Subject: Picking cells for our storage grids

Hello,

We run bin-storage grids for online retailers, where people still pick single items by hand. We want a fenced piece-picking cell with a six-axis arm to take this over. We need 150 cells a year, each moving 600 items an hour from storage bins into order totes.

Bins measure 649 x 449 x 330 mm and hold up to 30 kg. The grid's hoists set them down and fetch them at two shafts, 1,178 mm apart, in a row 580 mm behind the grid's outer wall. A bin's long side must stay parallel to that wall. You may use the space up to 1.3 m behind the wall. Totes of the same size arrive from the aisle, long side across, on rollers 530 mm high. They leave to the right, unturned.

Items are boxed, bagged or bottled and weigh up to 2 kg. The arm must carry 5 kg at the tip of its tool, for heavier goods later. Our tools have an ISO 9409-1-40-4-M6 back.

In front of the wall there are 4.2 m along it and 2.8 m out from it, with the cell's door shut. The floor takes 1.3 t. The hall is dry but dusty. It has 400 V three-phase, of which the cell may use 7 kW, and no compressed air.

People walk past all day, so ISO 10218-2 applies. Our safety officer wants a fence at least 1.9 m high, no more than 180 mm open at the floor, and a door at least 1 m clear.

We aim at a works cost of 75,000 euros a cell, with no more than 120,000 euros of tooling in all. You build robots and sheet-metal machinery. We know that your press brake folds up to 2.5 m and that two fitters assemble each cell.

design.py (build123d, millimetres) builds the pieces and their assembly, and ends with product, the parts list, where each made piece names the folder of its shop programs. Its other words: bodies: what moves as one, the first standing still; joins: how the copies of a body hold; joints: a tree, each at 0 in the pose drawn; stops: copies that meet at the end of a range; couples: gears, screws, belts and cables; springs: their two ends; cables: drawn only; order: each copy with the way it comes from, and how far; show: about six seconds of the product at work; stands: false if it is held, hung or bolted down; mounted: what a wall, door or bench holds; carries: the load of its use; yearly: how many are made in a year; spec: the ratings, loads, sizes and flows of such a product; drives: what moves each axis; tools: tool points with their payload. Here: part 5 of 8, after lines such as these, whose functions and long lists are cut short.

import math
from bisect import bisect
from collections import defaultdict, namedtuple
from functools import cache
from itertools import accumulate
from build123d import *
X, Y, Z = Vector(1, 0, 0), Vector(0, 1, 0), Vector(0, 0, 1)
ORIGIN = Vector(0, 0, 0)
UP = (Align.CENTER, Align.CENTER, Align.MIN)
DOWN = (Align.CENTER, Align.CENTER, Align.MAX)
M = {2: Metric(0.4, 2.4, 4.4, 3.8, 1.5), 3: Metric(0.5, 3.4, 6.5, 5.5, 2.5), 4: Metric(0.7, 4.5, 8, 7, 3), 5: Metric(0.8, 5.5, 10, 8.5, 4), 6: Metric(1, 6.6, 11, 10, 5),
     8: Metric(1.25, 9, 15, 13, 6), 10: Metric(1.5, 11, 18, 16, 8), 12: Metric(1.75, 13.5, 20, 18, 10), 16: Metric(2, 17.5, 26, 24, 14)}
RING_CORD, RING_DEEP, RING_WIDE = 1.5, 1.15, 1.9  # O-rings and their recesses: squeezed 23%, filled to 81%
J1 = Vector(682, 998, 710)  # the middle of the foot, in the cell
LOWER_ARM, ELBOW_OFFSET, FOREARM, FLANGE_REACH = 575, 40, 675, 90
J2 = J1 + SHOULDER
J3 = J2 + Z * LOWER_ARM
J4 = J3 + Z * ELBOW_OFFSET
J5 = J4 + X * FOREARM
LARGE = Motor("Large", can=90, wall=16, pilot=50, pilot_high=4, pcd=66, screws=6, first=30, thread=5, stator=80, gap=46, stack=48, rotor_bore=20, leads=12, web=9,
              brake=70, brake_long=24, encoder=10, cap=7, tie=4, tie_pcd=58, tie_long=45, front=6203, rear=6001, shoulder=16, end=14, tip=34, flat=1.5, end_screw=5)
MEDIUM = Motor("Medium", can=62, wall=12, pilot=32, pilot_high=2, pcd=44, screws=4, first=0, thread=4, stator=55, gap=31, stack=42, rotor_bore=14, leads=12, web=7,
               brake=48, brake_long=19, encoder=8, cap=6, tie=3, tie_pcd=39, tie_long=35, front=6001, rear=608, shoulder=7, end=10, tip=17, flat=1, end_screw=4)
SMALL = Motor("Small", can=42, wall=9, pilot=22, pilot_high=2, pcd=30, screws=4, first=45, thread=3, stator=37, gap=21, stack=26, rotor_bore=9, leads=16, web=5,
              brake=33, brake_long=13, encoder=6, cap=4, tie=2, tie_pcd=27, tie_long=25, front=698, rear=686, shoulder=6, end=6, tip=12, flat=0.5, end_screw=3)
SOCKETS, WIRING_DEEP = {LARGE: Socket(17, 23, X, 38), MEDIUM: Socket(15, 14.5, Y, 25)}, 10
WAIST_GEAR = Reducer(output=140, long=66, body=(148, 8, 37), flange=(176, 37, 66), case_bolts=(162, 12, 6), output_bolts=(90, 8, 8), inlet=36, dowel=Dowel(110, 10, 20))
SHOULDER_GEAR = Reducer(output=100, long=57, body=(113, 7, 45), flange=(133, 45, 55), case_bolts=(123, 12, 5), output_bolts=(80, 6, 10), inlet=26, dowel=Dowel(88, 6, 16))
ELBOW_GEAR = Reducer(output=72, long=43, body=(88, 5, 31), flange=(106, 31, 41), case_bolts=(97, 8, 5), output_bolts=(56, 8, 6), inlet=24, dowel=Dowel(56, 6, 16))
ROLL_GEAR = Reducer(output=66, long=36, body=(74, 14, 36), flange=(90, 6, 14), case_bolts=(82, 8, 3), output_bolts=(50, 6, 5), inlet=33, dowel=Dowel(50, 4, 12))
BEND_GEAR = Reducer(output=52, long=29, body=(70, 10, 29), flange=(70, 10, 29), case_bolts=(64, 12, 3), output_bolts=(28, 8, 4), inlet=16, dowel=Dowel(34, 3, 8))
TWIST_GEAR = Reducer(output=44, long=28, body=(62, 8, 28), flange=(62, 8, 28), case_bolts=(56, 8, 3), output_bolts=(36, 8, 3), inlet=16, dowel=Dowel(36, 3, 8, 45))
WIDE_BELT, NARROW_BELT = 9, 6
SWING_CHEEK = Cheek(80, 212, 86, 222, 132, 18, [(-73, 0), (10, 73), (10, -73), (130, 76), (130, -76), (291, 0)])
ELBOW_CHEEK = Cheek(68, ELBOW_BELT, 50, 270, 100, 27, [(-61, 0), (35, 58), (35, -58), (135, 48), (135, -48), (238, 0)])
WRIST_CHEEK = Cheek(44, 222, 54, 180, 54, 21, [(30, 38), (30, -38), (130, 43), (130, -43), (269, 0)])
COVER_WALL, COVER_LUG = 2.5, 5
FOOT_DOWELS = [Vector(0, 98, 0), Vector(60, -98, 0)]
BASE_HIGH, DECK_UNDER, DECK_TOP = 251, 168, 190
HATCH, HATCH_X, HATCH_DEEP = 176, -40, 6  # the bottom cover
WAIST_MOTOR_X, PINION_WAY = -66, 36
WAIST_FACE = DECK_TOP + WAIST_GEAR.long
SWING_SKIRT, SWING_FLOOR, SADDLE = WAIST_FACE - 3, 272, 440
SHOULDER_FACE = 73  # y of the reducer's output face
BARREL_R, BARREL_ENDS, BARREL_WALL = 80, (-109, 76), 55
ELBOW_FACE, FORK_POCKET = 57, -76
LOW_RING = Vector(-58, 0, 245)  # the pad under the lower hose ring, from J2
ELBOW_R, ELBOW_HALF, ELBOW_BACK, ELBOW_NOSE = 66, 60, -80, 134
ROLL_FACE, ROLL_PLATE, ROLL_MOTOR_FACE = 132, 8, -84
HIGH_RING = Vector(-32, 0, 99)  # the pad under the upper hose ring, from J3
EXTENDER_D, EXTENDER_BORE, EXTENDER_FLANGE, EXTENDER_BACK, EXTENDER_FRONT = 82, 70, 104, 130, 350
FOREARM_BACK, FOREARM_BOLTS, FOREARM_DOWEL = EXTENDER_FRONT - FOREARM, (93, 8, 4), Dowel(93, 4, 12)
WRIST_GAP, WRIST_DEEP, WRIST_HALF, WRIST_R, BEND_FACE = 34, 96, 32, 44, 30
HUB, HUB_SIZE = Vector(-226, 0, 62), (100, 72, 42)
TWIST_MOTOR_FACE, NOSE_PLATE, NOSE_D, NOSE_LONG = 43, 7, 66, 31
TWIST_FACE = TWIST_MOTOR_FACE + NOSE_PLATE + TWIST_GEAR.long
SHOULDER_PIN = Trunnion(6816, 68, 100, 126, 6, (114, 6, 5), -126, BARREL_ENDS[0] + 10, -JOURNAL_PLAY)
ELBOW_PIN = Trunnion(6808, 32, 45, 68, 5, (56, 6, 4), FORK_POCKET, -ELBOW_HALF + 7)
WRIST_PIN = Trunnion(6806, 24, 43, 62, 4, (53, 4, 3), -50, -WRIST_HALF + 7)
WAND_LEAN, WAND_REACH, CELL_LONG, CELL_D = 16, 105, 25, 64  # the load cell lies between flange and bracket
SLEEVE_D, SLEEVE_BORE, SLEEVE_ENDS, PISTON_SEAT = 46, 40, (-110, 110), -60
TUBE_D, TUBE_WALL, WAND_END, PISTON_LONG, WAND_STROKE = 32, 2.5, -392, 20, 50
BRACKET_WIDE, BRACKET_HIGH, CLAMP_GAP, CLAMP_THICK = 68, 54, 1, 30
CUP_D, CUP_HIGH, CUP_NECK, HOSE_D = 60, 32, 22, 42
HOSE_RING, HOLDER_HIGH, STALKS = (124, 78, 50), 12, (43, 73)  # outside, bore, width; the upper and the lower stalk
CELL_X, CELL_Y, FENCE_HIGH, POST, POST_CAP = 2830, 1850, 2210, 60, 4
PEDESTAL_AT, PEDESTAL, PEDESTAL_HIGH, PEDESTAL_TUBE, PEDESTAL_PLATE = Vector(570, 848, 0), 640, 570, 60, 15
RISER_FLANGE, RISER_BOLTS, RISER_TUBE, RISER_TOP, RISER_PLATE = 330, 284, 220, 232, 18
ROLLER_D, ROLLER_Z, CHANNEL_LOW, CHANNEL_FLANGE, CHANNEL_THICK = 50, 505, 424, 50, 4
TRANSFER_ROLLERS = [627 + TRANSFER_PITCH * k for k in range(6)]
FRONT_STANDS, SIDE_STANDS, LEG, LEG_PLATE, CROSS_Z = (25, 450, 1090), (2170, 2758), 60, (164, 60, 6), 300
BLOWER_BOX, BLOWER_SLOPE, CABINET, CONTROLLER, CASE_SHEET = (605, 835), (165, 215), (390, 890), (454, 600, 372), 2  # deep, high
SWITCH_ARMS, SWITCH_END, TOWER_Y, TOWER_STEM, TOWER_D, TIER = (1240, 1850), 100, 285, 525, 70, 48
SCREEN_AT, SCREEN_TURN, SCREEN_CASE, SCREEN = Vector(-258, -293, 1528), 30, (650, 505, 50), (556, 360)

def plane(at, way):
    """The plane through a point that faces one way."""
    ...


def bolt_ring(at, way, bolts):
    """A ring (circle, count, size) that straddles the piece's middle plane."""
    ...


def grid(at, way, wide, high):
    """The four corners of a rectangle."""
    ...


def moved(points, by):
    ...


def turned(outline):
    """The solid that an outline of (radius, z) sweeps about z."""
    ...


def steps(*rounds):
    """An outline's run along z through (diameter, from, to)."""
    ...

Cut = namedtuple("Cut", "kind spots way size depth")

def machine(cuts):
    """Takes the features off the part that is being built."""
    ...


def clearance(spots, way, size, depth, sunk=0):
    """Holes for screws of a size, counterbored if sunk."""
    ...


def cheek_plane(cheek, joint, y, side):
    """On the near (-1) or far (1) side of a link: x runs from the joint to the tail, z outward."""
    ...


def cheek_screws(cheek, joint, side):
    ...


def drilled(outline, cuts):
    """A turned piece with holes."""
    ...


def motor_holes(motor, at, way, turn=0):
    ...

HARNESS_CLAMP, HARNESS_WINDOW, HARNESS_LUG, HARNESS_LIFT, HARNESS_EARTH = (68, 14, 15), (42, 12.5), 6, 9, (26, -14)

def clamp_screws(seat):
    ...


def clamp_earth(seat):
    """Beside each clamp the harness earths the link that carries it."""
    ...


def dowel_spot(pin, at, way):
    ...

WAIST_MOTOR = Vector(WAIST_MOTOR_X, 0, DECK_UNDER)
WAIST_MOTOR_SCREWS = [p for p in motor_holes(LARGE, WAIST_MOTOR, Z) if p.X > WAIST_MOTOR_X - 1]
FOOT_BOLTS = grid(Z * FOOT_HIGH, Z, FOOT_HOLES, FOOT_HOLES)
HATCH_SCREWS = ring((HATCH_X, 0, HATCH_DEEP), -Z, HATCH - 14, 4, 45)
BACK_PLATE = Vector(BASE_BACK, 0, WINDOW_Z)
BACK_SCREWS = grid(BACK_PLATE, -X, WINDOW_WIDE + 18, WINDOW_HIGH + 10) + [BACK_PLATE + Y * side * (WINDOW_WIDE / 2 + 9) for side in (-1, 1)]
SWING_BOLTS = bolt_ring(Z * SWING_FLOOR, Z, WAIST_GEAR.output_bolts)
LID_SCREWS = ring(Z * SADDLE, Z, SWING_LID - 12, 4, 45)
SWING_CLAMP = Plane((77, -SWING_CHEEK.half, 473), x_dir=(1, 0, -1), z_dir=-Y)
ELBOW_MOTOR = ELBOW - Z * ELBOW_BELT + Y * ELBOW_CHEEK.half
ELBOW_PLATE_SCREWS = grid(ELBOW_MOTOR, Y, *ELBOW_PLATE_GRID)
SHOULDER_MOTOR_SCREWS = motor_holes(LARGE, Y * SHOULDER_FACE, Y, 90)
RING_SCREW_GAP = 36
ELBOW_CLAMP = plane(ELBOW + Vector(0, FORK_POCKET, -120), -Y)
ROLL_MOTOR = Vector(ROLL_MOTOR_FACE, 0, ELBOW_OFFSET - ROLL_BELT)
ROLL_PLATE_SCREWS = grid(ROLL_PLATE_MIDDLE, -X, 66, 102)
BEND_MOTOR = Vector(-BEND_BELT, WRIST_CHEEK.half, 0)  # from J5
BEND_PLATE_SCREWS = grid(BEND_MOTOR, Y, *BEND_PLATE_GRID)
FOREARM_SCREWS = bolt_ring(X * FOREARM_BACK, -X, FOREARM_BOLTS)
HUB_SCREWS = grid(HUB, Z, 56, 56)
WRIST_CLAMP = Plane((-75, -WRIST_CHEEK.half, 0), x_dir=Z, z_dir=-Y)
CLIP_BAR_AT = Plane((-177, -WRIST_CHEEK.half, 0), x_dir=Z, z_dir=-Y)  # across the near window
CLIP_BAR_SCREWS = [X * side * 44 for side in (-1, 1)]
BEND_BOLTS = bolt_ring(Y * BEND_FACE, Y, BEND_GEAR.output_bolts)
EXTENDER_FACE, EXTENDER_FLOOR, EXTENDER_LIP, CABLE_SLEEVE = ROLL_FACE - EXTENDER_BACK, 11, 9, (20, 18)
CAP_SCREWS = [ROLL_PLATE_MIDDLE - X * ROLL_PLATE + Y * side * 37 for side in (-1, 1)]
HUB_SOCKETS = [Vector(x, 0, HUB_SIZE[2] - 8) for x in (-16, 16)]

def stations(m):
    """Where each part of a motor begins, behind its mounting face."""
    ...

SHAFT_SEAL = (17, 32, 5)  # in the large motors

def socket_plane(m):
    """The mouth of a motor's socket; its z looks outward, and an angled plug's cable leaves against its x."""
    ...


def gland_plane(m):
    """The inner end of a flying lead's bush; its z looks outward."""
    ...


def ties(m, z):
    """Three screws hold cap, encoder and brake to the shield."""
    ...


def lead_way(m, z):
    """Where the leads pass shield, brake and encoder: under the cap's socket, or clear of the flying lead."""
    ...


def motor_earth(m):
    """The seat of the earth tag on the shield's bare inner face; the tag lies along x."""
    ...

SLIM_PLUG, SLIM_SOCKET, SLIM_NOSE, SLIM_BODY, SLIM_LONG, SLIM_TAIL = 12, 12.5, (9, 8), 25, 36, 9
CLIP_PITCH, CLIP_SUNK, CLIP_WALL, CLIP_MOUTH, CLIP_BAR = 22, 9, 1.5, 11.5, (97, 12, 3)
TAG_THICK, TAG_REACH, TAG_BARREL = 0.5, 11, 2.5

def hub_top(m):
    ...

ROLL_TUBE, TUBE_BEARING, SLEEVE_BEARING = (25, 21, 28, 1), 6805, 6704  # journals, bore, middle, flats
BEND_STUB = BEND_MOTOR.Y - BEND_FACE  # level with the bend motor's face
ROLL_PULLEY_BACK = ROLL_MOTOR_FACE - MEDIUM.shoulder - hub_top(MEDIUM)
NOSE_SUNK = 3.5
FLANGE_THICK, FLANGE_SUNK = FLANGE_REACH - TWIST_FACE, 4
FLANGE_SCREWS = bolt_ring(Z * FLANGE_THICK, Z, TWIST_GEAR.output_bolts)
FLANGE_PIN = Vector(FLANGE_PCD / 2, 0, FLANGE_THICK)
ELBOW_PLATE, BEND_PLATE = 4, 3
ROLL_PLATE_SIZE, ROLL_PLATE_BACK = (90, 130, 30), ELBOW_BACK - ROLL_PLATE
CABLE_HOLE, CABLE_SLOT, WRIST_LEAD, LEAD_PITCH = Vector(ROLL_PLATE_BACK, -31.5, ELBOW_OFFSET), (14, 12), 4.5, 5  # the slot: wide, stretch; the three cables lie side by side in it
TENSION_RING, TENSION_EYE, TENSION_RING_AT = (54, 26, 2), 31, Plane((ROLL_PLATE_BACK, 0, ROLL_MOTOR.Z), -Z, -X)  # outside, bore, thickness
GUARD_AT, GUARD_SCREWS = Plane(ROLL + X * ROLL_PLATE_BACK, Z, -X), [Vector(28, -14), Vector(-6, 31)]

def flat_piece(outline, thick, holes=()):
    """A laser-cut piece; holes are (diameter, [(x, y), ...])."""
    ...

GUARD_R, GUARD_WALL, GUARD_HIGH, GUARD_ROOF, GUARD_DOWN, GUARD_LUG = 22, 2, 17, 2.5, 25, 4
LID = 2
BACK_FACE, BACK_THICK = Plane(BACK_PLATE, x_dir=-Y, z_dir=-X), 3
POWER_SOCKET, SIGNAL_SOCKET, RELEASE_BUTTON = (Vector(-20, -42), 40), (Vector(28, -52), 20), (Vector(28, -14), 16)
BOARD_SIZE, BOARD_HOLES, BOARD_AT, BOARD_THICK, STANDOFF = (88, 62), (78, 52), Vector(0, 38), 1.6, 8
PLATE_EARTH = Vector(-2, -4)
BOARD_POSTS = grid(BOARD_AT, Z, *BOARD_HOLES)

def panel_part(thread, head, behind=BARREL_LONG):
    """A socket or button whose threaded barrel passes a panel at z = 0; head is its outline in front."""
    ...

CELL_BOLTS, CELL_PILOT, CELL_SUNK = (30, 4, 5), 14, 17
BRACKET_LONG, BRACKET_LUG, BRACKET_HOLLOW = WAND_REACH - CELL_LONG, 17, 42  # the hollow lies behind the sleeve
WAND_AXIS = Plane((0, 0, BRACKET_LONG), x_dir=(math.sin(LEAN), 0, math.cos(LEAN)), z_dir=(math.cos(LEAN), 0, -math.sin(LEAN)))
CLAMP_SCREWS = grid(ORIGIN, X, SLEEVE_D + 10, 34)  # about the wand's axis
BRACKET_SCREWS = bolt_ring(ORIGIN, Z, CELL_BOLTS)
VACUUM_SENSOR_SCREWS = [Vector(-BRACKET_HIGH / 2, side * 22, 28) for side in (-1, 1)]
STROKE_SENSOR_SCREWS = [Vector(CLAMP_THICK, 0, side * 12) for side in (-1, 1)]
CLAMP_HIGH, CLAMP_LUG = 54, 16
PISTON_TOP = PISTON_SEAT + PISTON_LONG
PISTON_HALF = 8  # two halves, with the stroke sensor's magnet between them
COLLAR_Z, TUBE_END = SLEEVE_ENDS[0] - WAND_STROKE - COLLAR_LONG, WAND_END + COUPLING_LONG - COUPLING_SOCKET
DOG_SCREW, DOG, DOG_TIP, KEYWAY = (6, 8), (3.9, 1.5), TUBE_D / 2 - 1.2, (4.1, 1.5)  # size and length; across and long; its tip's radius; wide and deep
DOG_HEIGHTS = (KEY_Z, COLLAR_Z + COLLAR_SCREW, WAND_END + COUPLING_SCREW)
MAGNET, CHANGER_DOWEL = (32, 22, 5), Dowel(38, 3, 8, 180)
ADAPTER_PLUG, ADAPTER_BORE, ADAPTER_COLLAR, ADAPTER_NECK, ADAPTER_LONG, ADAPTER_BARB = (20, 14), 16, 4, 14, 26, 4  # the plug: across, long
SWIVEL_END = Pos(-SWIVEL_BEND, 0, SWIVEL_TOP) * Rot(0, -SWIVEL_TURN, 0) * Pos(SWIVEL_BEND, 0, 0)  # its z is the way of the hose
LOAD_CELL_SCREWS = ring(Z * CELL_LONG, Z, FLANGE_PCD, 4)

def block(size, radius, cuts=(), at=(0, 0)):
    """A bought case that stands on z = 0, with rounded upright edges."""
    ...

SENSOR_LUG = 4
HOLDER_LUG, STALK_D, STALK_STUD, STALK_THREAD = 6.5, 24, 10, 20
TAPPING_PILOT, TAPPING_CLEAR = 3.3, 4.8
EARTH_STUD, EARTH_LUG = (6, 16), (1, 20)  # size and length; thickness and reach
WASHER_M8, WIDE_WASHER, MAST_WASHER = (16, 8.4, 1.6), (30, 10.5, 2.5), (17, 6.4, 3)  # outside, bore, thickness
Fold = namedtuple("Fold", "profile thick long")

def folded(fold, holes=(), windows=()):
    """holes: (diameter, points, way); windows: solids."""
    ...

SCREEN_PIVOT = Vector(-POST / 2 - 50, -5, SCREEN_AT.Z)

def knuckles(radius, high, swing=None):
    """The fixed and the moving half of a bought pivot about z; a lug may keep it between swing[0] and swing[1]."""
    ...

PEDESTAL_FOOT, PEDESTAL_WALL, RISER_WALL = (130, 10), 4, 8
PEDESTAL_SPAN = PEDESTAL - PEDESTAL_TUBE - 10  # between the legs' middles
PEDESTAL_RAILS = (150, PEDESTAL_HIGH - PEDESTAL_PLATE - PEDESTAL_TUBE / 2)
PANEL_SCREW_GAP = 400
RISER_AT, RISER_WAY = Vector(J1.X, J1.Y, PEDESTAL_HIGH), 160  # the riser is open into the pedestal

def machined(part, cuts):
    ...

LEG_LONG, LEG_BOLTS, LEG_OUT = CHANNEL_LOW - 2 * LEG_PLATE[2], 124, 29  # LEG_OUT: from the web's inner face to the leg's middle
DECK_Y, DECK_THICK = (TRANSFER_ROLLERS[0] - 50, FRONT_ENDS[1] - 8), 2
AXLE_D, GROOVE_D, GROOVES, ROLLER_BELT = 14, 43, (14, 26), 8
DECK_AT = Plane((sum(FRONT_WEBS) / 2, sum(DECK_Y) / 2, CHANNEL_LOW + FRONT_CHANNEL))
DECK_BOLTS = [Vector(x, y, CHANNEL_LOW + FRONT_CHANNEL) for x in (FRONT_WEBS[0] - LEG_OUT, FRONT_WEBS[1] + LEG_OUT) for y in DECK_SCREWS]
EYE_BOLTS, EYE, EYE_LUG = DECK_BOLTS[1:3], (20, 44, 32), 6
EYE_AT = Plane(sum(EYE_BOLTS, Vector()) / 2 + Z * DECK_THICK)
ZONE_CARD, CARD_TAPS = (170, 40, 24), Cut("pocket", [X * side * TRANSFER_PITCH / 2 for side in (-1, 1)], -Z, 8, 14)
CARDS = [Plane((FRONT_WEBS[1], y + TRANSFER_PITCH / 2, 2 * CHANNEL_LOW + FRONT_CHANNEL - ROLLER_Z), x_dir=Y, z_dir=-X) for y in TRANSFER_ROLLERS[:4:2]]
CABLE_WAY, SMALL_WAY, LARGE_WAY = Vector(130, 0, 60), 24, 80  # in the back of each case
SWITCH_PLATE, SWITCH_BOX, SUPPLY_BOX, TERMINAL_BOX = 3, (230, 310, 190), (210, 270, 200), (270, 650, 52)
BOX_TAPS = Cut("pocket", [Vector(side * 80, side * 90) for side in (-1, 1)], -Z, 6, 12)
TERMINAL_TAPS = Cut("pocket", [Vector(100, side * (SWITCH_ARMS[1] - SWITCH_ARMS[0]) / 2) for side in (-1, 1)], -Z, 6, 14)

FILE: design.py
def make_supply_box():
    """The mains outlet for service tools, under a ribbed flap with a bow handle."""
    with BuildPart() as case:
        add(block(SUPPLY_BOX, 10, [BOX_TAPS]))
        with Locations((0, 10, SUPPLY_BOX[2])):
            Box(170, 190, 14, align=UP)
        with BuildSketch(*[plane((0, y, SUPPLY_BOX[2] - 55), Y) for y in (0, 100)]):
            RectangleRounded(SUPPLY_BOX[0] + 12, 150, 24)
        extrude(amount=10)
        with BuildSketch(plane((0, -70, SUPPLY_BOX[2] + 14), Y)):
            RectangleRounded(150, 70, 20)
            RectangleRounded(126, 46, 8, mode=Mode.SUBTRACT)
        extrude(amount=14)
    return case.part


def make_terminal_box():
    return block(TERMINAL_BOX, 8, [TERMINAL_TAPS])


TOWER_TAP = Cut("pocket", [ORIGIN], -Z, 8, 16)


def make_tower_stem():
    return drilled([(0, 0), *steps((38, 0, 40), (26, 40, TOWER_STEM - 20)), (TOWER_D / 2, TOWER_STEM), (TOWER_D / 2, TOWER_STEM + 28), (0, TOWER_STEM + 28)], [TOWER_TAP])


def make_tower_tier(high=TIER):
    return turned([(0, 0), (TOWER_D / 2 - 1, 0), *steps((TOWER_D, 1, high - 1)), (TOWER_D / 2 - 1, high), (0, high)])


# ---------------------------------------------------------------- operator panel; its own x is to the right, y up, z toward the reader
PANEL_FACE = Plane(SCREEN_AT, x_dir=(math.cos(math.radians(SCREEN_TURN)), math.sin(math.radians(SCREEN_TURN)), 0), z_dir=(math.sin(math.radians(SCREEN_TURN)), -math.cos(math.radians(SCREEN_TURN)), 0))
PANEL_W, PANEL_H, PANEL_D = SCREEN_CASE
PANEL_FRONT = Fold([(PANEL_H / 2 - 22, -PANEL_D), (PANEL_H / 2, -PANEL_D), (PANEL_H / 2, 0), (-PANEL_H / 2, 0), (-PANEL_H / 2, -PANEL_D), (22 - PANEL_H / 2, -PANEL_D)], CASE_SHEET, PANEL_W - 4 * CASE_SHEET)
PANEL_BACK = Fold([(-PANEL_W / 2, 0), (-PANEL_W / 2, -PANEL_D - CASE_SHEET), (PANEL_W / 2, -PANEL_D - CASE_SHEET), (PANEL_W / 2, 0)], CASE_SHEET, PANEL_H)  # turned a quarter
PANEL_SCREWS = grid(-Z * PANEL_D, Z, 560, PANEL_H - 26)
SCREEN_MIDDLE, SCREEN_HOLE, BUTTON_ROW, BUTTON_HOLE = Vector(0, 46), (SCREEN[0] - 24, SCREEN[1] - 24), -188, 22.5
STOP_BUTTONS, GREEN_BUTTONS = [Vector(x, BUTTON_ROW) for x in (-238, 2)], [Vector(x, BUTTON_ROW + 8) for x in (-172, -112)]
KEYPAD, KEYPAD_AT, KEYPAD_HOLE = (212, 96, 5), Vector(166, BUTTON_ROW), (190, 70)
VESA, SCREEN_SWING = grid(Vector(120, 0, -PANEL_D - CASE_SHEET), Z, 100, 100), (-25, 0)  # VESA 100
PANEL_CABLE = Vector(298, -100, -PANEL_D)
# A bar inside the back carries a blow on the far stop button to the pivot
SPINE, SPINE_SCREWS = (600, 140, 10), grid(ORIGIN, Z, 560, 100)
SPINE_CUTS = [Cut("tap", SPINE_SCREWS, -Z, 4, SPINE[2] + 2), *clearance([Vector(p.X, p.Y) for p in VESA], -Z, 4, SPINE[2])]


def make_panel_spine(cuts=SPINE_CUTS):
    return machined(flat_piece(RectangleRounded(*SPINE[:2], 10), SPINE[2]), cuts)


def make_panel_front():
    with BuildPart() as windows:
        for size, at in ((SCREEN_HOLE, SCREEN_MIDDLE), (KEYPAD_HOLE, KEYPAD_AT)):
            with Locations(at):
                Box(*size, 10)
    return folded(PANEL_FRONT, [(BUTTON_HOLE, STOP_BUTTONS + GREEN_BUTTONS, Z), (TAPPING_PILOT, PANEL_SCREWS, Z)], [windows.part])


def make_panel_back():
    quarter = lambda points: [Vector(p.Y, -p.X, -PANEL_D) for p in points]
    return folded(PANEL_BACK, [(TAPPING_CLEAR, quarter(PANEL_SCREWS), Z), (M[4].clear, quarter(VESA + SPINE_SCREWS), Z), (SMALL_WAY, quarter([PANEL_CABLE]), Z)])


def snap_in(face, hole, deep):
    """A bought unit whose barbs catch behind the panel."""
    with BuildPart() as unit:
        add(block(face, 5))
        Box(hole[0] - 0.4, hole[1] - 0.4, deep, align=DOWN)
        with Locations((0, 0, -CASE_SHEET)):
            Box(hole[0] / 3, hole[1] + 1.2, 2, align=DOWN)
    return unit.part


def make_screen_frame():
    with BuildPart() as frame:
        add(snap_in((*SCREEN, 6), SCREEN_HOLE, 36))
        with Locations((0, 0, 4)):
            Box(SCREEN[0] - 80, SCREEN[1] - 76, 3, align=UP, mode=Mode.SUBTRACT)
    return frame.part


def make_screen_glass():
    return block((SCREEN[0] - 83, SCREEN[1] - 79, 2), 0.5)


def make_keypad():
    """With three lamps beside its keys."""
    with BuildPart() as keypad:
        add(snap_in(KEYPAD, KEYPAD_HOLE, 24))
        with Locations((20, 0, KEYPAD[2])), GridLocations(0, 26, 1, 3):
            Cone(5, 3.5, 2.5, align=UP)
    return keypad.part


def make_key_pair():
    with BuildPart() as keys:
        add(block((38, 70, 4), 4))
        with Locations((0, 0, 4)), GridLocations(0, 34, 1, 2):
            Cylinder(10, 3, align=UP)
    return keys.part


def make_stop_button():
    """The yellow shroud of a stop button, with its barrel."""
    return panel_part(22, steps((62, 0, 4), (34, 4, 16)), 30)


def make_stop_knob():
    return turned([(0, 0), *steps((24, 0, 6), (40, 6, 14)), (14, 20), (0, 22)])


def make_green_button():
    return panel_part(22, steps((30, 0, 6), (23, 6, 10)), 30)


PIVOT_HIGH, PIVOT_R, PIVOT_PLATE = 90, 20, 6
VESA_TAPS = Cut("pocket", [PANEL_FACE.from_local_coords(p) - SCREEN_PIVOT for p in VESA], PANEL_FACE.z_dir, 4, 10)


def make_screen_pivot():
    """The half that is screwed to the post; about its pin."""
    post = -POST / 2 - SCREEN_PIVOT.X
    with BuildPart() as pivot:
        add(knuckles(PIVOT_R, PIVOT_HIGH, SCREEN_SWING)[0])
        with Locations((post - PIVOT_PLATE / 2, -SCREEN_PIVOT.Y, 0)):
            Box(PIVOT_PLATE, 50, 156)
        with Locations((post / 2, 0, PIVOT_HIGH * 3 / 8), (post / 2, 0, -PIVOT_HIGH * 3 / 8)):
            Box(post, 24, PIVOT_HIGH / 4)
        machine(clearance([Vector(post - PIVOT_PLATE, -SCREEN_PIVOT.Y, side * 65) for side in (-1, 1)], -X, 5, PIVOT_PLATE))
    return pivot.part


def make_screen_arm():
    plate = Plane(sum(VESA_TAPS.spots, Vector()) / 4, x_dir=PANEL_FACE.x_dir, z_dir=PANEL_FACE.z_dir)
    end = plate.origin - plate.z_dir * 22
    with BuildPart() as arm:
        add(knuckles(PIVOT_R, PIVOT_HIGH, SCREEN_SWING)[1])
        with Locations(Plane(end.normalized() * 14 - Z * 6, x_dir=Z, z_dir=end)):
            Box(30, 24, end.length - 14, align=UP)
        with Locations(plate):
            Box(120, 120, 10, align=DOWN)
            Cylinder(30, 34, align=DOWN)
        machine([VESA_TAPS])
    return arm.part


# ---------------------------------------------------------------- where each copy stands, what carries it and when it goes in
PLACES, BODIES, JOINS, MOUNTED = defaultdict(list), defaultdict(list, cell=[]), [], []
SCREW_NAMES = {"ISO4762": "Screw", "ISO7380": "Button screw"}


def xyz(v):
    return [round(c, 4) + 0 for c in Vector(v)]


def fit(piece, carrier, place):
    """Notes one more copy of a piece, and gives its name."""
    PLACES[piece].append(place.location if isinstance(place, Plane) else Pos(place) if isinstance(place, Vector) else place)
    BODIES[carrier].append(name := f"{piece}-{len(PLACES[piece])}")
    return name


def joined(name, kind, *others):
    JOINS.extend([name, other, kind] for other in others)
    return name


def put(names, way=None, travel=0):
    step = {"put": names if isinstance(names, list) else [names]}
    return step if way is None else {**step, "from": xyz(way), "travel": travel}


def wound(name):
    """A gasket is run round its sheet. A belt is endless: it is slid slack onto the pulley that has no flanges, and then tightened."""
    return {"put": [name], "in_place": "wound"}


def group(name, steps, way, travel):
    """Built aside, then put in as one."""
    return [{"group": name, "steps": steps}, put("@" + name, way, travel)]


def world(place, points):
    """A piece's points, in the cell."""
    return [place.from_local_coords(p) for p in points]


def screws(size, long, carrier, spots, way, kind="ISO4762", deep=30):
    """A step that drives screws whose heads bear at the spots; deep is how far down a hole they sit."""
    return put([fit(f"{SCREW_NAMES[kind]} M{size}x{long}", carrier, plane(p, way)) for p in spots], way, long + deep)


def bearing(number, place, outer_on, inner_on):
    return [fit(f"Bearing {number} outer ring", outer_on, place), fit(f"Bearing {number} inner ring", inner_on, place)]


def tag_steps(size, long, carrier, face, kind="ISO4762"):
    """An earth tag under a screw of its own, on bare metal."""
    return [put(fit(f"Earth tag M{size}", carrier, face), face.z_dir, 20), screws(size, long, carrier, [face.offset(TAG_THICK).origin], face.z_dir, kind)]


def motor_steps(m, joint, face, link):
    """Builds a servo motor whose mounting face is the plane; its socket or lead lies toward that plane's x."""
    at, spin, out = stations(m), f"{joint} rotor", face.z_dir
    part = lambda name, carrier, place=face: fit(f"{m.name} {name}", carrier, place)
    housing, shaft, cap = part("motor housing", link), part("motor shaft", spin), part("motor cap", link)
    shield = joined(part("motor shield", link), "press", housing)
    front, rear = bearing(m.front, face.offset(-m.wall), link, spin), bearing(m.rear, face.offset(at.rear), link, spin)
    joined(shaft, "press", front[1], rear[1])
    joined(front[0], "press", housing)
    seal = [put(joined(fit("Shaft seal", link, face.offset(m.pilot_high - SHAFT_SEAL[2])), "press", housing), out, 20)] if m is LARGE else []
    mouth, earth = Plane(face.location * (socket_plane if m in SOCKETS else gland_plane)(m).location), Plane(face.location * motor_earth(m).location)
    # A socket is screwed in and sealed with glue
    outlet = joined(part("motor socket", link, mouth), "glue", cap) if m in SOCKETS else joined(part("lead gland", link, mouth), "press", housing)
    return [put(housing), *seal,
            put(joined(part("stator", link), "glue", housing), -out, 100),
            *group(f"{joint} shaft", [put(shaft), put(joined(part("rotor", spin), "glue", shaft), -out, 120), put(front, out, 70)], -out, 150),
            *group(f"{joint} shield", [put(shield), *tag_steps(3, 5, link, earth)], -out, 70),
            put(rear, -out, 70),
            put(part("bearing spring", link), -out, 70),
            put(joined(part("lead bush", link, shifted(face, lead_way(m, at.brake))), "press", shield), -out, 20),
            put([part("brake", link), part("brake disc", spin)], -out, 50),
            put([part("encoder", link), part("encoder disc", spin)], -out, 30),
            put(cap, -out, 60),
            screws(m.tie, m.tie_long, link, world(face, ties(m, at.cap - m.cap + m.tie)), -out),
            put(outlet, mouth.z_dir, 20)]


def plug_step(piece, m, face, link):
    """A plug in a motor's cap goes on before the motor goes in, while a hand reaches it."""
    socket = Plane(face.location * socket_plane(m).location)
    return put(fit(piece, link, socket), socket.z_dir, 40)


def dowel_step(pin, face, carrier, into, way):
    """Half of a dowel is pressed into the piece that is there first."""
    return put(joined(fit(f"Dowel {pin.d}x{pin.long}", carrier, shifted(face, dowel_spot(pin, -Z * pin.long / 2, Z))), "press", into), way, 80)


def hub_steps(piece, m, carrier, face):
    """A pulley or gear on a shaft's end, with its end screw."""
    seat = face.offset(m.shoulder)
    return [put(fit(piece, carrier, seat), face.z_dir, 40), screws(m.end_screw, {5: 12, 4: 10, 3: 8}[m.end_screw], carrier, world(seat, [Z * hub_top(m)]), face.z_dir, "ISO7380")]


def reducer_steps(name, gear, face, case_on, output_on, way, long, extra=(), pinned=False):
    """Sets a reducer in its seat and screws its case down; pinned: its dowel is pressed into it beforehand."""
    heads = world(face, bolt_ring(Z * gear.flange[2 if way.dot(face.z_dir) > 0 else 1], Z, gear.case_bolts))
    unit = [fit(f"{name} reducer case", case_on, face), fit(f"{name} reducer output", output_on, face), *extra]
    setting = group(f"{name.lower()} reducer", [put(unit), dowel_step(gear.dowel, face, output_on, unit[1], -way)], way, 90) if pinned else [put(unit, way, 90)]
    return [*setting, screws(gear.case_bolts[2], long, case_on, heads, way)]


def carrier_screws(gear, face, carrier, long):
    size = gear.output_bolts[2]
    return screws(size, long, carrier, world(face, bolt_ring(Z * (gear.long - size - 1), Z, gear.output_bolts)), face.z_dir)


def pin_bearing(pin, joint, outer_on, inner_on, housing):
    rings = bearing(pin.bearing, plane(joint + Y * pin.tip, -Y), outer_on, inner_on)
    joined(rings[0], "press", housing)
    return rings


def trunnion_steps(piece, pin, joint, carrier, long):
    seat = plane(joint + Y * pin.seat, -Y)
    name = fit(piece, carrier, seat)
    if pin.oversize > 0:
        joined(name, "press", f"Bearing {pin.bearing} inner ring-1")
    return [put(name, -Y, 70), screws(pin.bolts[2], long, carrier, world(seat, bolt_ring(Z * pin.thick, Z, pin.bolts)), -Y)]


def cover_steps(piece, cheek, joint, carrier):
    return [step for side in (-1, 1) for step in (put(fit(piece, carrier, cheek_plane(cheek, joint, side * cheek.half, side)), Y * side, 40),
                                                  screws(4, 12, carrier, moved(cheek_screws(cheek, joint, side), Y * side * COVER_LUG), Y * side))]


def panel_steps(piece, thread, carrier, face, thick):
    """A socket or button through a panel, with its nut behind."""
    return [put(fit(piece, carrier, face), face.z_dir, 40), put(fit(f"Lock nut M{thread}", carrier, face.offset(-thick - 4)), -face.z_dir, 40)]

def grommet_step(piece, carrier, face, wall):
    return put(joined(fit(piece, carrier, face), "snap", wall), face.z_dir, 20)


EARTHS = {}


def earth_steps(sheet, face, thick):
    """An earth stud on bare metal, on a sheet's inner face, with its lug along that plane's x."""
    EARTHS[sheet] = shifted(face, (EARTH_LUG[1], 0, 2.5))
    return [put(joined(fit("Earth stud", "cell", face.offset(-thick)), "press", sheet), -face.z_dir, 25),
            put(fit("Earth lug", "cell", face), face.z_dir, 25), put(fit("Nut M6", "cell", face.offset(EARTH_LUG[0])), face.z_dir, 25)]


def o_ring_step(bore, carrier, spot, way, come=None):
    """In the recess of a face that looks one way; it comes from there, unless it rides in on a pilot."""
    return put(fit(f"O-ring {bore}", carrier, plane(spot - way * RING_DEEP / 2, way)), come or way, 50)


def clamp_tag(joint, seat):
    """The seat of the earth tag beside a harness clamp; the tag points toward the cables."""
    return Plane(joint + clamp_earth(seat), -seat.x_dir, seat.z_dir)


def clamp_steps(carrier, joint, seat):
    place = Plane(joint + seat.origin, seat.x_dir, seat.z_dir)
    return [put(fit("Harness clamp", carrier, place), seat.z_dir, 30), screws(4, 12, carrier, clamp_screws(place.offset(HARNESS_LUG)), seat.z_dir), *tag_steps(4, 6, carrier, clamp_tag(joint, seat), "ISO7380")]


def large_motor_steps(joint, face, link, plug):
    """With its plug, its pinion, and the O-ring that keeps the reducer's grease in."""
    return [*motor_steps(LARGE, joint, face, link), plug_step(plug, LARGE, face, link), *hub_steps(f"{joint.capitalize()} input gear", LARGE, f"{joint} rotor", face),
            o_ring_step(LARGE.pilot, link, face.origin, -face.z_dir, face.z_dir)]


def shifted(face, by):
    """A plane, moved in its own coordinates."""
    return Plane(face.from_local_coords(by), face.x_dir, face.z_dir)


# The motors' mounting faces and the reducers' output faces
WAIST_DRIVE, WAIST_OUT = Plane(J1 + WAIST_MOTOR, X, Z), Plane(J1 + Z * WAIST_FACE, X, -Z)
SHOULDER_DRIVE, SHOULDER_OUT = Plane(J2 + Y * BARREL_WALL, Z.rotate(Axis.Y, -120), Y), plane(J2 + Y * SHOULDER_FACE, Y)
ELBOW_DRIVE, ELBOW_OUT = Plane(J2 + ELBOW_MOTOR, -X, Y), plane(J3 + Y * ELBOW_FACE, Y)
ROLL_DRIVE, ROLL_OUT = Plane(J3 + ROLL_MOTOR, Z, -X), plane(J4 + X * ROLL_FACE, -X)
BEND_DRIVE, BEND_OUT = Plane(J5 + BEND_MOTOR, X, Y), plane(J5 + Y * BEND_FACE, Y)
TWIST_DRIVE, TWIST_OUT = Plane(J5 + X * TWIST_MOTOR_FACE, -Y, X), plane(J5 + X * TWIST_FACE, -X)
REAR_PLATE = Plane(J1 + BACK_PLATE, BACK_FACE.x_dir, BACK_FACE.z_dir)
BOARD = Plane(REAR_PLATE.from_local_coords(BOARD_AT + Z * (BACK_THICK - STANDOFF)), Y, X)


def base_steps():
    plate = fit("Connector plate", "cell", REAR_PLATE)
    posts = [joined(fit("Standoff", "cell", plane(p, X)), "press", plate) for p in world(REAR_PLATE.offset(BACK_THICK), BOARD_POSTS)]
    panel = [put(plate), *earth_steps(plate, Plane(REAR_PLATE.from_local_coords(PLATE_EARTH), Y, X), BACK_THICK), put(posts, X, 15), put(fit("Base board", "cell", BOARD), X, 15), screws(3, 5, "cell", world(BOARD.offset(BOARD_THICK), grid(ORIGIN, Z, *BOARD_HOLES)), X)]
    for piece, (at, thread) in (("Power socket", POWER_SOCKET), ("Signal socket", SIGNAL_SOCKET), ("Release button", RELEASE_BUTTON)):
        panel += panel_steps(piece, thread, "cell", shifted(REAR_PLATE.offset(BACK_THICK), at), BACK_THICK)
    base = fit("Base", "cell", J1)
    return [put(base),
            *group("waist motor", large_motor_steps("waist", WAIST_DRIVE, "cell", "Large angled plug"), -Z, 230),
            screws(5, 25, "cell", moved(WAIST_MOTOR_SCREWS, J1 + Z * (DECK_TOP - DECK_UNDER - 6)), Z, deep=70),
            o_ring_step(PINION_WAY, "cell", J1 + Vector(WAIST_MOTOR_X, 0, DECK_TOP), Z),
            *reducer_steps("Waist", WAIST_GEAR, WAIST_OUT, "cell", "swing", Z, 40),
            dowel_step(WAIST_GEAR.dowel, WAIST_OUT, "swing", "Waist reducer output-1", Z),
            put(joined(fit("Waist seal", "cell", J1 + Z * BASE_HIGH), "press", base), Z, 20),
            put(fit("Base hatch", "cell", plane(J1 + Vector(HATCH_X, 0, HATCH_DEEP), -Z)), -Z, 20),
            screws(4, 8, "cell", moved(HATCH_SCREWS, J1 - Z * LID), -Z, "ISO7380"),
            *group("rear plate", panel, -X, 40),
            screws(4, 10, "cell", moved(BACK_SCREWS, J1 - X * BACK_THICK), -X, "ISO7380")]


def shoulder_steps():
    link = "lower arm"
    return [put(fit("Swing", "swing", J1), Z, 30),
            put([fit("Washer M8", "swing", J1 + p) for p in SWING_BOLTS], Z, 400),
            screws(8, 30, "swing", moved(SWING_BOLTS, J1 + Z * WASHER_M8[2]), Z, deep=400),
            put(fit("Swing lid", "swing", J1 + Z * SADDLE), Z, 220),
            screws(4, 8, "swing", moved(LID_SCREWS, J1 + Z * LID), Z, "ISO7380"),
            put(fit("Lower arm", link, J2), Z, 200),
            *group("shoulder motor", large_motor_steps("shoulder", SHOULDER_DRIVE, link, "Large motor plug"), -Y, 250),
            screws(5, 20, link, moved(SHOULDER_MOTOR_SCREWS, J2 - Y * 7), Y, deep=70),
            put(pin_bearing(SHOULDER_PIN, J2, link, "swing", "Lower arm-1"), -Y, 50),
            *trunnion_steps("Shoulder trunnion", SHOULDER_PIN, J2, "swing", 16),
            o_ring_step(LARGE.pilot, link, SHOULDER_OUT.origin, Y),
            *reducer_steps("Shoulder", SHOULDER_GEAR, SHOULDER_OUT, "swing", link, Y, 20, pinned=True),
            carrier_screws(SHOULDER_GEAR, SHOULDER_OUT, link, 60)]


def belt_motor_steps(m, joint, face, link, plate, thick, pulley_name, long, belt_way):
    """A motor on its slotted plate, with its pulley."""
    return [*motor_steps(m, joint, face, link), put(fit(plate, link, Plane(face.origin, belt_way, face.z_dir)), face.z_dir, 30),
            screws(m.thread, long, link, world(face, motor_holes(m, Z * thick, Z)), face.z_dir, "ISO7380"), *hub_steps(pulley_name, m, f"{joint} rotor", face)]


def belt_copy(piece, link, m, centre, face, wide):
    """From the reducer's pulley to the motor's, whose mounting face is given."""
    way = face.origin - centre
    level = way.dot(face.z_dir)
    return fit(piece, link, Plane(centre + face.z_dir * (level + m.shoulder + (hub_top(m) - wide) / 2), way - face.z_dir * level, face.z_dir))


def elbow_steps():
    link = "lower arm"
    return [*group("elbow housing", [put(fit("Elbow housing", "elbow", J3)), put(pin_bearing(ELBOW_PIN, J3, "elbow", link, "Elbow housing-1"), -Y, 20)], Z, 160),
            *trunnion_steps("Elbow trunnion", ELBOW_PIN, J3, link, 16),
            dowel_step(ELBOW_GEAR.dowel, ELBOW_OUT, "elbow", "Elbow housing-1", Y),
            *reducer_steps("Elbow", ELBOW_GEAR, ELBOW_OUT, link, "elbow", Y, 20, [fit("Elbow reducer input", "elbow input", ELBOW_OUT)]),
            carrier_screws(ELBOW_GEAR, ELBOW_OUT, "elbow", 50),
            *hub_steps("Elbow pulley", MEDIUM, "elbow input", ELBOW_OUT.offset(ELBOW_GEAR.long)),
            *group("elbow motor", [*belt_motor_steps(MEDIUM, "elbow", ELBOW_DRIVE, link, "Elbow motor plate", ELBOW_PLATE, "Medium pulley", 12, Z), plug_step("Medium motor plug", MEDIUM, ELBOW_DRIVE, link)], Y, 150),
            screws(4, 12, link, moved(ELBOW_PLATE_SCREWS, J2 + Y * ELBOW_PLATE), Y, "ISO7380"),
            wound(belt_copy("Elbow belt", link, MEDIUM, J3, ELBOW_DRIVE, WIDE_BELT))]


ROLL_SEAL = (EXTENDER_D, ROLL_GEAR.flange[0], 3.5)


def roll_steps():
    """Two of the motor's screws hold it loosely until the belt is on and drawn tight; then all four are tightened."""
    axis, back = plane(J4, X), -X * ROLL_PLATE
    tube, extender = fit("Drive tube", "roll input", axis), fit("Extender", "forearm", axis.offset(EXTENDER_BACK))
    eye, hood = [Plane(J3 + at.origin, at.x_dir, at.z_dir) for at in (TENSION_RING_AT, GUARD_AT)]
    heads = world(eye, motor_holes(MEDIUM, Z * TENSION_RING[2], Z))
    plate = [*motor_steps(MEDIUM, "roll", ROLL_DRIVE, "elbow"), plug_step("Medium motor plug", MEDIUM, ROLL_DRIVE, "elbow"), put(fit("Roll plate", "elbow", J3), -X, 40),
             put(fit("Tension ring", "elbow", eye), -X, 30), screws(4, 16, "elbow", heads[::2], -X), *hub_steps("Roll motor pulley", MEDIUM, "roll rotor", ROLL_DRIVE)]
    rings = bearing(TUBE_BEARING, axis.offset(ROLL_PLATE_BACK), "elbow", "roll input")
    joined(rings[0], "press", "Roll plate-1")
    joined(rings[1], "press", tube)
    wheel = joined(fit("Roll pulley", "roll input", plane(J4 + X * (ROLL_MOTOR_FACE - MEDIUM.shoulder), -X)), "glue", tube)
    guide = bearing(SLEEVE_BEARING, axis.offset(ROLL_PULLEY_BACK), "roll input", "forearm")
    joined(guide[0], "press", wheel)
    return [*reducer_steps("Roll", ROLL_GEAR, ROLL_OUT, "elbow", "forearm", X, 16, [fit("Roll reducer input", "roll input", ROLL_OUT)]),
            put(joined(fit("Roll seal", "elbow", axis.offset(ELBOW_NOSE - ROLL_SEAL[2])), "press", "Elbow housing-1"), X, 20),
            *group("roll motor", plate, -X, 150),
            screws(4, 16, "elbow", moved(ROLL_PLATE_SCREWS, J3 + back), -X),
            # The bearing is pressed onto the tube by its inner ring; once the tube's flat has found the reducer's input, it is pressed into the plate by its outer ring
            *group("drive tube", [put(tube), put(rings, -X, 40)], -X, 220),
            put(wheel, -X, 30),
            wound(belt_copy("Roll belt", "elbow", MEDIUM, J4, ROLL_DRIVE, WIDE_BELT)),
            screws(4, 16, "elbow", heads[1::2], -X),
            *group("extender", [put(extender), dowel_step(ROLL_GEAR.dowel, ROLL_OUT, "forearm", extender, -X), put(joined(fit("Cable sleeve", "forearm", axis), "glue", extender), -X, 30)], X, 260),
            screws(5, 16, "forearm", bolt_ring(J4 + X * (EXTENDER_BACK + EXTENDER_FLOOR), X, ROLL_GEAR.output_bolts), X, deep=220),
            put(guide, -X, 20),
            put(fit("Belt guard", "elbow", hood), -X, 30),
            screws(4, 12, "elbow", world(hood.offset(GUARD_LUG), GUARD_SCREWS), -X),
            put(joined(fit("Roll grommet", "elbow", plane(J3 + CABLE_HOLE, -X)), "press", "Roll plate-1"), -X, 30),
            {"put": [joined(fit("Cable tie", "elbow", hood), "tie", "Belt guard-1")], "in_place": "tied"},
            dowel_step(FOREARM_DOWEL, axis.offset(EXTENDER_FRONT), "forearm", extender, X)]


TOOL_FLANGE = Plane(J5 + X * TWIST_FACE, Z - Y, X)
CLIPS = Plane(J5 + CLIP_BAR_AT.origin, CLIP_BAR_AT.x_dir, CLIP_BAR_AT.z_dir)
BEND_JOINT, TWIST_JOINT, TOOL_JOINT = LEAD_JOINTS = [plane(CLIPS.from_local_coords((k * CLIP_PITCH, SLIM_BODY / 2, -CLIP_SUNK)), -X) for k in (-1, 0, 1)]


def wrist_steps():
    link = "forearm"
    nose = [*motor_steps(SMALL, "twist", TWIST_DRIVE, "wrist"), put(fit("Wrist nose", "wrist", TWIST_DRIVE), X, 30),
            screws(3, 10, "wrist", world(TWIST_DRIVE, motor_holes(SMALL, Z * (NOSE_PLATE - NOSE_SUNK), Z)), X), *hub_steps("Twist reducer input", SMALL, "twist rotor", TWIST_DRIVE)]
    hub = [put(fit("Connector box", link, J5 + HUB))]
    for at in HUB_SOCKETS:
        hub += panel_steps("Tool socket", 12, link, Plane(J5 + HUB + at), 3)
    return [put(fit("Forearm", link, J5), X, 30),
            screws(4, 16, link, moved(FOREARM_SCREWS, J5 - X * EXTENDER_LIP), -X),
            put(fit("Wrist body", "wrist", J5), X, 110),
            dowel_step(BEND_GEAR.dowel, BEND_OUT, "wrist", "Wrist body-1", Y),
            *reducer_steps("Bend", BEND_GEAR, BEND_OUT, link, "wrist", Y, 25, [fit("Bend reducer input", "bend input", BEND_OUT)]),
            screws(4, 12, "wrist", moved(BEND_BOLTS, J5 - Y * 4), -Y, deep=90),
            put(pin_bearing(WRIST_PIN, J5, "wrist", link, "Wrist body-1"), -Y, 40),
            *trunnion_steps("Wrist trunnion", WRIST_PIN, J5, link, 10),
            *hub_steps("Bend pulley", SMALL, "bend input", BEND_OUT.offset(BEND_STUB)),
            *group("bend motor", belt_motor_steps(SMALL, "bend", BEND_DRIVE, link, "Bend motor plate", BEND_PLATE, "Small pulley", 8, X), Y, 100),
            screws(3, 8, link, moved(BEND_PLATE_SCREWS, J5 + Y * BEND_PLATE), Y, "ISO7380"),
            wound(belt_copy("Bend belt", link, SMALL, J5, BEND_DRIVE, NARROW_BELT)),
            *group("twist motor", nose, X, 100),  # its lead goes ahead of it, out through the trunnion
            *reducer_steps("Twist", TWIST_GEAR, TWIST_OUT, "wrist", "flange", X, 35),
            dowel_step(TWIST_GEAR.dowel, TWIST_OUT, "flange", "Twist reducer output-1", X),
            put(fit("Tool flange", "flange", TOOL_FLANGE), X, 20),
            screws(3, 16, "flange", world(TOOL_FLANGE.offset(-FLANGE_SUNK), FLANGE_SCREWS), X),
            *group("connector box", hub, Z, 20),
            screws(3, 10, link, moved(HUB_SCREWS, J5 + Z * COVER_LUG), Z, deep=45),
            put(fit("Clip bar", link, CLIPS), -Y, 30),
            screws(3, 8, link, world(CLIPS.offset(CLIP_BAR[2]), CLIP_BAR_SCREWS), -Y, "ISO7380"),
            *[put([joined(fit("Wrist lead socket", link, at), "snap", "Clip bar-1"), fit("Wrist lead plug", link, at)], -Y, 30) for at in LEAD_JOINTS]]


HIGH_HOLDER, LOW_HOLDER = Plane(J3 + HIGH_RING, Y, Z), Plane(J2 + LOW_RING, Z, -X)


def holder_steps(name, pad, link, stalk, hose_way):
    swivel = f"{name.lower()} ring"
    return [put([fit(f"{name} holder base", link, pad), fit(f"{name} holder stalk", swivel, pad)], pad.z_dir, 20),
            screws(5, 16, link, world(pad, [Vector(side * RING_SCREW_GAP / 2, 0, HOLDER_LUG) for side in (-1, 1)]), pad.z_dir),
            put(fit("Hose ring", swivel, Plane(pad.offset(HOLDER_HIGH + stalk + 1).origin, hose_way, pad.z_dir)), pad.z_dir, 30)]


def closing_steps():
    return [*clamp_steps("swing", J1, SWING_CLAMP), *clamp_steps("lower arm", J2, ELBOW_CLAMP), *clamp_steps("forearm", J5, WRIST_CLAMP),
            *cover_steps("Swing cover", SWING_CHEEK, J2, "swing"), *cover_steps("Elbow cover", ELBOW_CHEEK, J3, "lower arm"), *cover_steps("Wrist cover", WRIST_CHEEK, J5, "forearm"),
            put(fit("Elbow cap", "elbow", J3), -X, 50),
            screws(4, 12, "elbow", moved(CAP_SCREWS, J3 - X * COVER_LUG), -X),
            *holder_steps("Upper", HIGH_HOLDER, "elbow", STALKS[0], X), *holder_steps("Lower", LOW_HOLDER, "lower arm", STALKS[1], Z)]


LOAD_CELL = Plane(J5 + X * FLANGE_REACH, Z, X)
BRACKET = LOAD_CELL.offset(CELL_LONG)
WAND = Plane(BRACKET.location * WAND_AXIS.location)
HOSE_START = Plane(WAND.location * SWIVEL_END)
VACUUM_SENSOR = Plane(BRACKET.from_local_coords(sum(VACUUM_SENSOR_SCREWS, Vector()) / 2), Y, -Z)
STROKE_SENSOR = Plane(WAND.from_local_coords(X * CLAMP_THICK), WAND.y_dir, WAND.x_dir)
TOOL_POINT = WAND.from_local_coords(Z * (WAND_END - ADAPTER_NECK - CUP_HIGH))


def cup_steps(carrier, place):
    adapter = fit("Cup adapter", carrier, place)
    return adapter, [put(adapter), put(joined(fit("Suction cup", carrier, place), "snap", adapter), -place.z_dir, 20)]


def wand_steps():
    on, up, out = "flange", WAND.z_dir, WAND.x_dir
    barrel, tube = fit("Wand sleeve", on, WAND), fit("Wand tube", "wand", WAND)
    bracket, clamp, swivel = fit("Tool bracket", on, BRACKET), fit("Wand clamp", on, WAND), fit("Hose swivel", on, WAND)
    mouth, side = WAND.offset(WAND_END), WAND.y_dir
    coupling = fit("Cup coupling", "wand", mouth)
    magnet = joined(fit("Coupling magnet", "wand", mouth), "glue", coupling)
    adapter, cup = cup_steps("wand", mouth)
    joined(adapter, "magnet", magnet)
    changer = [put(coupling), put(magnet, -up, 20), dowel_step(CHANGER_DOWEL, mouth.offset(CHANGER_DOWEL.long / 2 - 2), "wand", coupling, -up)]
    dogs = [put(fit("Dog screw", carrier, plane(WAND.from_local_coords((0, DOG_TIP, z)), side)), side, 20) for carrier, z in zip((on, "wand", "wand"), DOG_HEIGHTS)]
    joined(barrel, "clamp", bracket, clamp, swivel)
    piston = (("Wand piston", PISTON_SEAT), ("Piston magnet", PISTON_SEAT + PISTON_HALF), ("Wand piston", PISTON_TOP - PISTON_HALF))
    wand = [put(barrel), put(joined(fit("Wand bush", on, WAND.offset(SLEEVE_ENDS[0])), "press", barrel), -up, 50),
            *group("plunger", [put(tube), *[put(joined(fit(piece, "wand", WAND.offset(z)), "glue", tube), up, 30) for piece, z in piston]], up, 520),
            dogs[0], put(fit("Stop collar", "wand", WAND.offset(COLLAR_Z)), -up, 250), dogs[1], *group("coupling", changer, -up, 40), dogs[2],
            *group("cup", cup, -up, 30),
            put(fit("Wand spring", on, WAND.offset(PISTON_TOP)), up, 160),
            put(swivel, up, 30),
            put(joined(fit("Hose clip", on, HOSE_START.offset(8)), "clamp", swivel), HOSE_START.z_dir, 30)]
    return [put(joined(fit("Flange dowel", on, shifted(TOOL_FLANGE, FLANGE_PIN - Z * 5)), "press", "Tool flange-1"), X, 15),
            put(fit("Load cell", on, LOAD_CELL), X, 20),
            screws(6, 16, on, world(LOAD_CELL.offset(-CELL_SUNK), LOAD_CELL_SCREWS), X),
            put(bracket, X, 20),
            screws(5, 25, on, world(BRACKET.offset(BRACKET_LUG), BRACKET_SCREWS), X, deep=70),
            *group("wand", wand, out, 50),
            put(clamp, out, 40),
            screws(5, 25, on, world(WAND, moved(CLAMP_SCREWS, X * CLAMP_LUG)), out),
            put(fit("Vacuum sensor", on, VACUUM_SENSOR), -Z, 20),
            screws(3, 10, on, moved(world(BRACKET, VACUUM_SENSOR_SCREWS), -Z * SENSOR_LUG), -Z),
            put(joined(fit("Gauge tube", on, BRACKET), "press", swivel, "Vacuum sensor-1"), -Y, 20),
            put(fit("Stroke sensor", on, STROKE_SENSOR), out, 20),
            screws(3, 10, on, world(WAND, moved(STROKE_SENSOR_SCREWS, X * SENSOR_LUG)), out)]


def arm_steps():
    pins = [joined(fit("Dowel 10x20", "cell", J1 + p - Z * 10), "press", "Riser top-1") for p in FOOT_DOWELS]
    return [put(pins, Z, 30), *group("base", base_steps(), Z, 30),
            put([fit("Washer M16", "cell", J1 + p) for p in FOOT_BOLTS], Z, 30), screws(16, 45, "cell", moved(FOOT_BOLTS, J1 + Z * 3), Z),
            *shoulder_steps(), *elbow_steps(), *roll_steps(), *wrist_steps(), *closing_steps(), *wand_steps()]


def anchored(piece, place):
    """A foot that is bolted to the floor."""
    MOUNTED.append(name := fit(piece, "cell", place))
    return name


def sheet_screws(carrier, spots, way):
    return put([fit("Sheet screw 9.5", carrier, plane(p, way)) for p in spots], way, 30)


def welded(piece, place, *others, carrier="cell"):
    """MIG fillet welds."""
    return joined(fit(piece, carrier, place), "weld", *others)


SIDES = (X, Y, -X, -Y)


def pedestal_steps():
    half, foot = PEDESTAL_SPAN / 2, PEDESTAL_FOOT[1]
    corners = [Plane(PEDESTAL_AT + (way + Z.cross(way)) * half, way, Z) for way in SIDES]
    feet = [anchored("Pedestal foot", corner) for corner in corners]
    legs = [welded("Pedestal leg", corner.offset(foot), plate) for corner, plate in zip(corners, feet)]
    rails = [[welded("Pedestal rail", Plane(corners[k].origin + Z * z - Z.cross(way) * PEDESTAL_TUBE / 2, way, -Z.cross(way)), legs[k], legs[k - 1]) for z in PEDESTAL_RAILS] for k, way in enumerate(SIDES)]
    steps = [put(feet), put(legs, Z, 20), *[put(pair, way, 80) for pair, way in zip(rails, SIDES)], put(welded("Pedestal top", PEDESTAL_AT + Z * (PEDESTAL_HIGH - PEDESTAL_PLATE), *legs), Z, 20)]
    for way in SIDES:
        face = Plane(PEDESTAL_AT + way * (half + PEDESTAL_TUBE / 2) + Z * sum(PEDESTAL_RAILS) / 2, Z.cross(way), way)
        steps += [put(fit("Pedestal panel", "cell", face), way, 20), screws(4, 6, "cell", world(face, grid(Z * 2, Z, PANEL_SCREW_GAP, PEDESTAL_RAILS[1] - PEDESTAL_RAILS[0])), way, "ISO7380")]
    flange = fit("Riser flange", "cell", RISER_AT)
    tube = welded("Riser tube", RISER_AT + Z * PEDESTAL_PLATE, flange)
    bolts = grid(RISER_AT + Z * PEDESTAL_PLATE, Z, RISER_BOLTS, RISER_BOLTS)
    return [*steps, *group("riser", [put(flange), put(tube, Z, 20), put(welded("Riser top", J1 - Z * RISER_PLATE, tube), Z, 20)], Z, 20),
            put([fit("Washer M12", "cell", p) for p in bolts], Z, 20), screws(12, 30, "cell", moved(bolts, Z * 2.5), Z)]


ROLLERS, BELTS = [], []  # (joint, axle, shell, place, driven); (follower, driver, belt)


def conveyor_steps(name, leg, run, over):
    """One leg of the L, which runs along run; its rollers lie along over."""
    steps, low, middle = [], LEG_PLATE[2], sum(leg.ends) / 2
    rails = [(leg.webs[0], -over), (leg.webs[1], over)]
    bolts = [run * (at + side * LEG_BOLTS / 2) + over * web + out * LEG_OUT + Z * CHANNEL_LOW for at in leg.stands for side in (-1, 1) for web, out in rails]
    for at in leg.stands:
        spots = [Plane(run * at + over * web + out * LEG_OUT, run, Z) for web, out in rails]
        feet = [anchored("Leg plate", spot) for spot in spots]
        legs = [welded("Conveyor leg", spot.offset(low), plate) for spot, plate in zip(spots, feet)]
        heads = [welded("Leg plate", spot.offset(CHANNEL_LOW - low), post) for spot, post in zip(spots, legs)]
        tie = welded(f"{name} tie", Plane(spots[0].origin + over * LEG / 2 + Z * CROSS_Z, Z, over), *legs)
        steps += group(f"{name} stand {at}", [put(tie), put(legs[0], -over, 20), put(legs[1], over, 20), put(feet, -Z, 20), put(heads, Z, 20)], Z, 20)
    steps += [put([fit(f"{name} channel", "cell", Plane(run * middle + over * web + Z * (CHANNEL_LOW + leg.high / 2), run, run.cross(out))) for web, out in rails], Z, 20),
              screws(8, 20, "cell", moved(bolts, -Z * low), -Z), put([fit("Nut M8", "cell", p + Z * CHANNEL_THICK) for p in bolts], Z, 20)]
    chain = []
    for k, at in enumerate(leg.rollers):
        kind = ("Left", "Right")[k % 2] + " transfer" if leg.deck and at in TRANSFER_ROLLERS else name + " motor" if k == 0 else name
        joint, place = f"{name.lower()} roller {k + 1}", Plane(run * at + over * leg.webs[0] + Z * ROLLER_Z, run, over)
        ROLLERS.append((joint, fit(f"{kind} roller axle", "cell", place), fit(f"{kind} roller shell", joint, place), place, kind != name))
        steps.append(put(list(ROLLERS[-1][1:3]), Z, 80))
        if "transfer" not in kind:
            chain.append((at, ROLLERS[-1]))
    for k, ((start, first), (end, second)) in enumerate(zip(chain, chain[1:])):
        BELTS.append((second, first, fit(f"Roller belt {end - start}", "cell", first[3].offset(GROOVES[k % 2]))))
        steps.append(wound(BELTS[-1][2]))
    return steps + [screws(8, 16, "cell", [run * at + over * web + out * CHANNEL_THICK + Z * ROLLER_Z for at in leg.rollers], out) for web, out in rails]


def transfer_steps():
    return [put([fit("Zone card", "cell", card) for card in CARDS], -X, 20), screws(8, 16, "cell", [p for card in CARDS for p in world(card.offset(-CHANNEL_THICK), CARD_TAPS.spots)], X),
            put(fit("Transfer deck", "cell", DECK_AT), Z, 20), screws(4, 6, "cell", [p + Z * DECK_THICK for p in DECK_BOLTS if p not in EYE_BOLTS], Z, "ISO7380"),
            put(fit("Photo eye", "cell", EYE_AT), Z, 20), screws(4, 12, "cell", moved(EYE_BOLTS, Z * (DECK_THICK + EYE_LUG)), Z)]


def beam_ends(leg, run, over, near, pairs):
    """The places of sensor and reflector for each beam, which runs from one place along the conveyor to another; near says which channel has the sensors."""
    flanges = [over * (web + side * LEG_OUT) + Z * (CHANNEL_LOW + leg.high) for web, side in zip(leg.webs, (-1, 1))]
    ends = [(flanges[near] + run * start, flanges[1 - near] + run * end) for start, end in pairs]
    return [(Plane(a, b - a, Z), Plane(b, a - b, Z)) for a, b in ends]
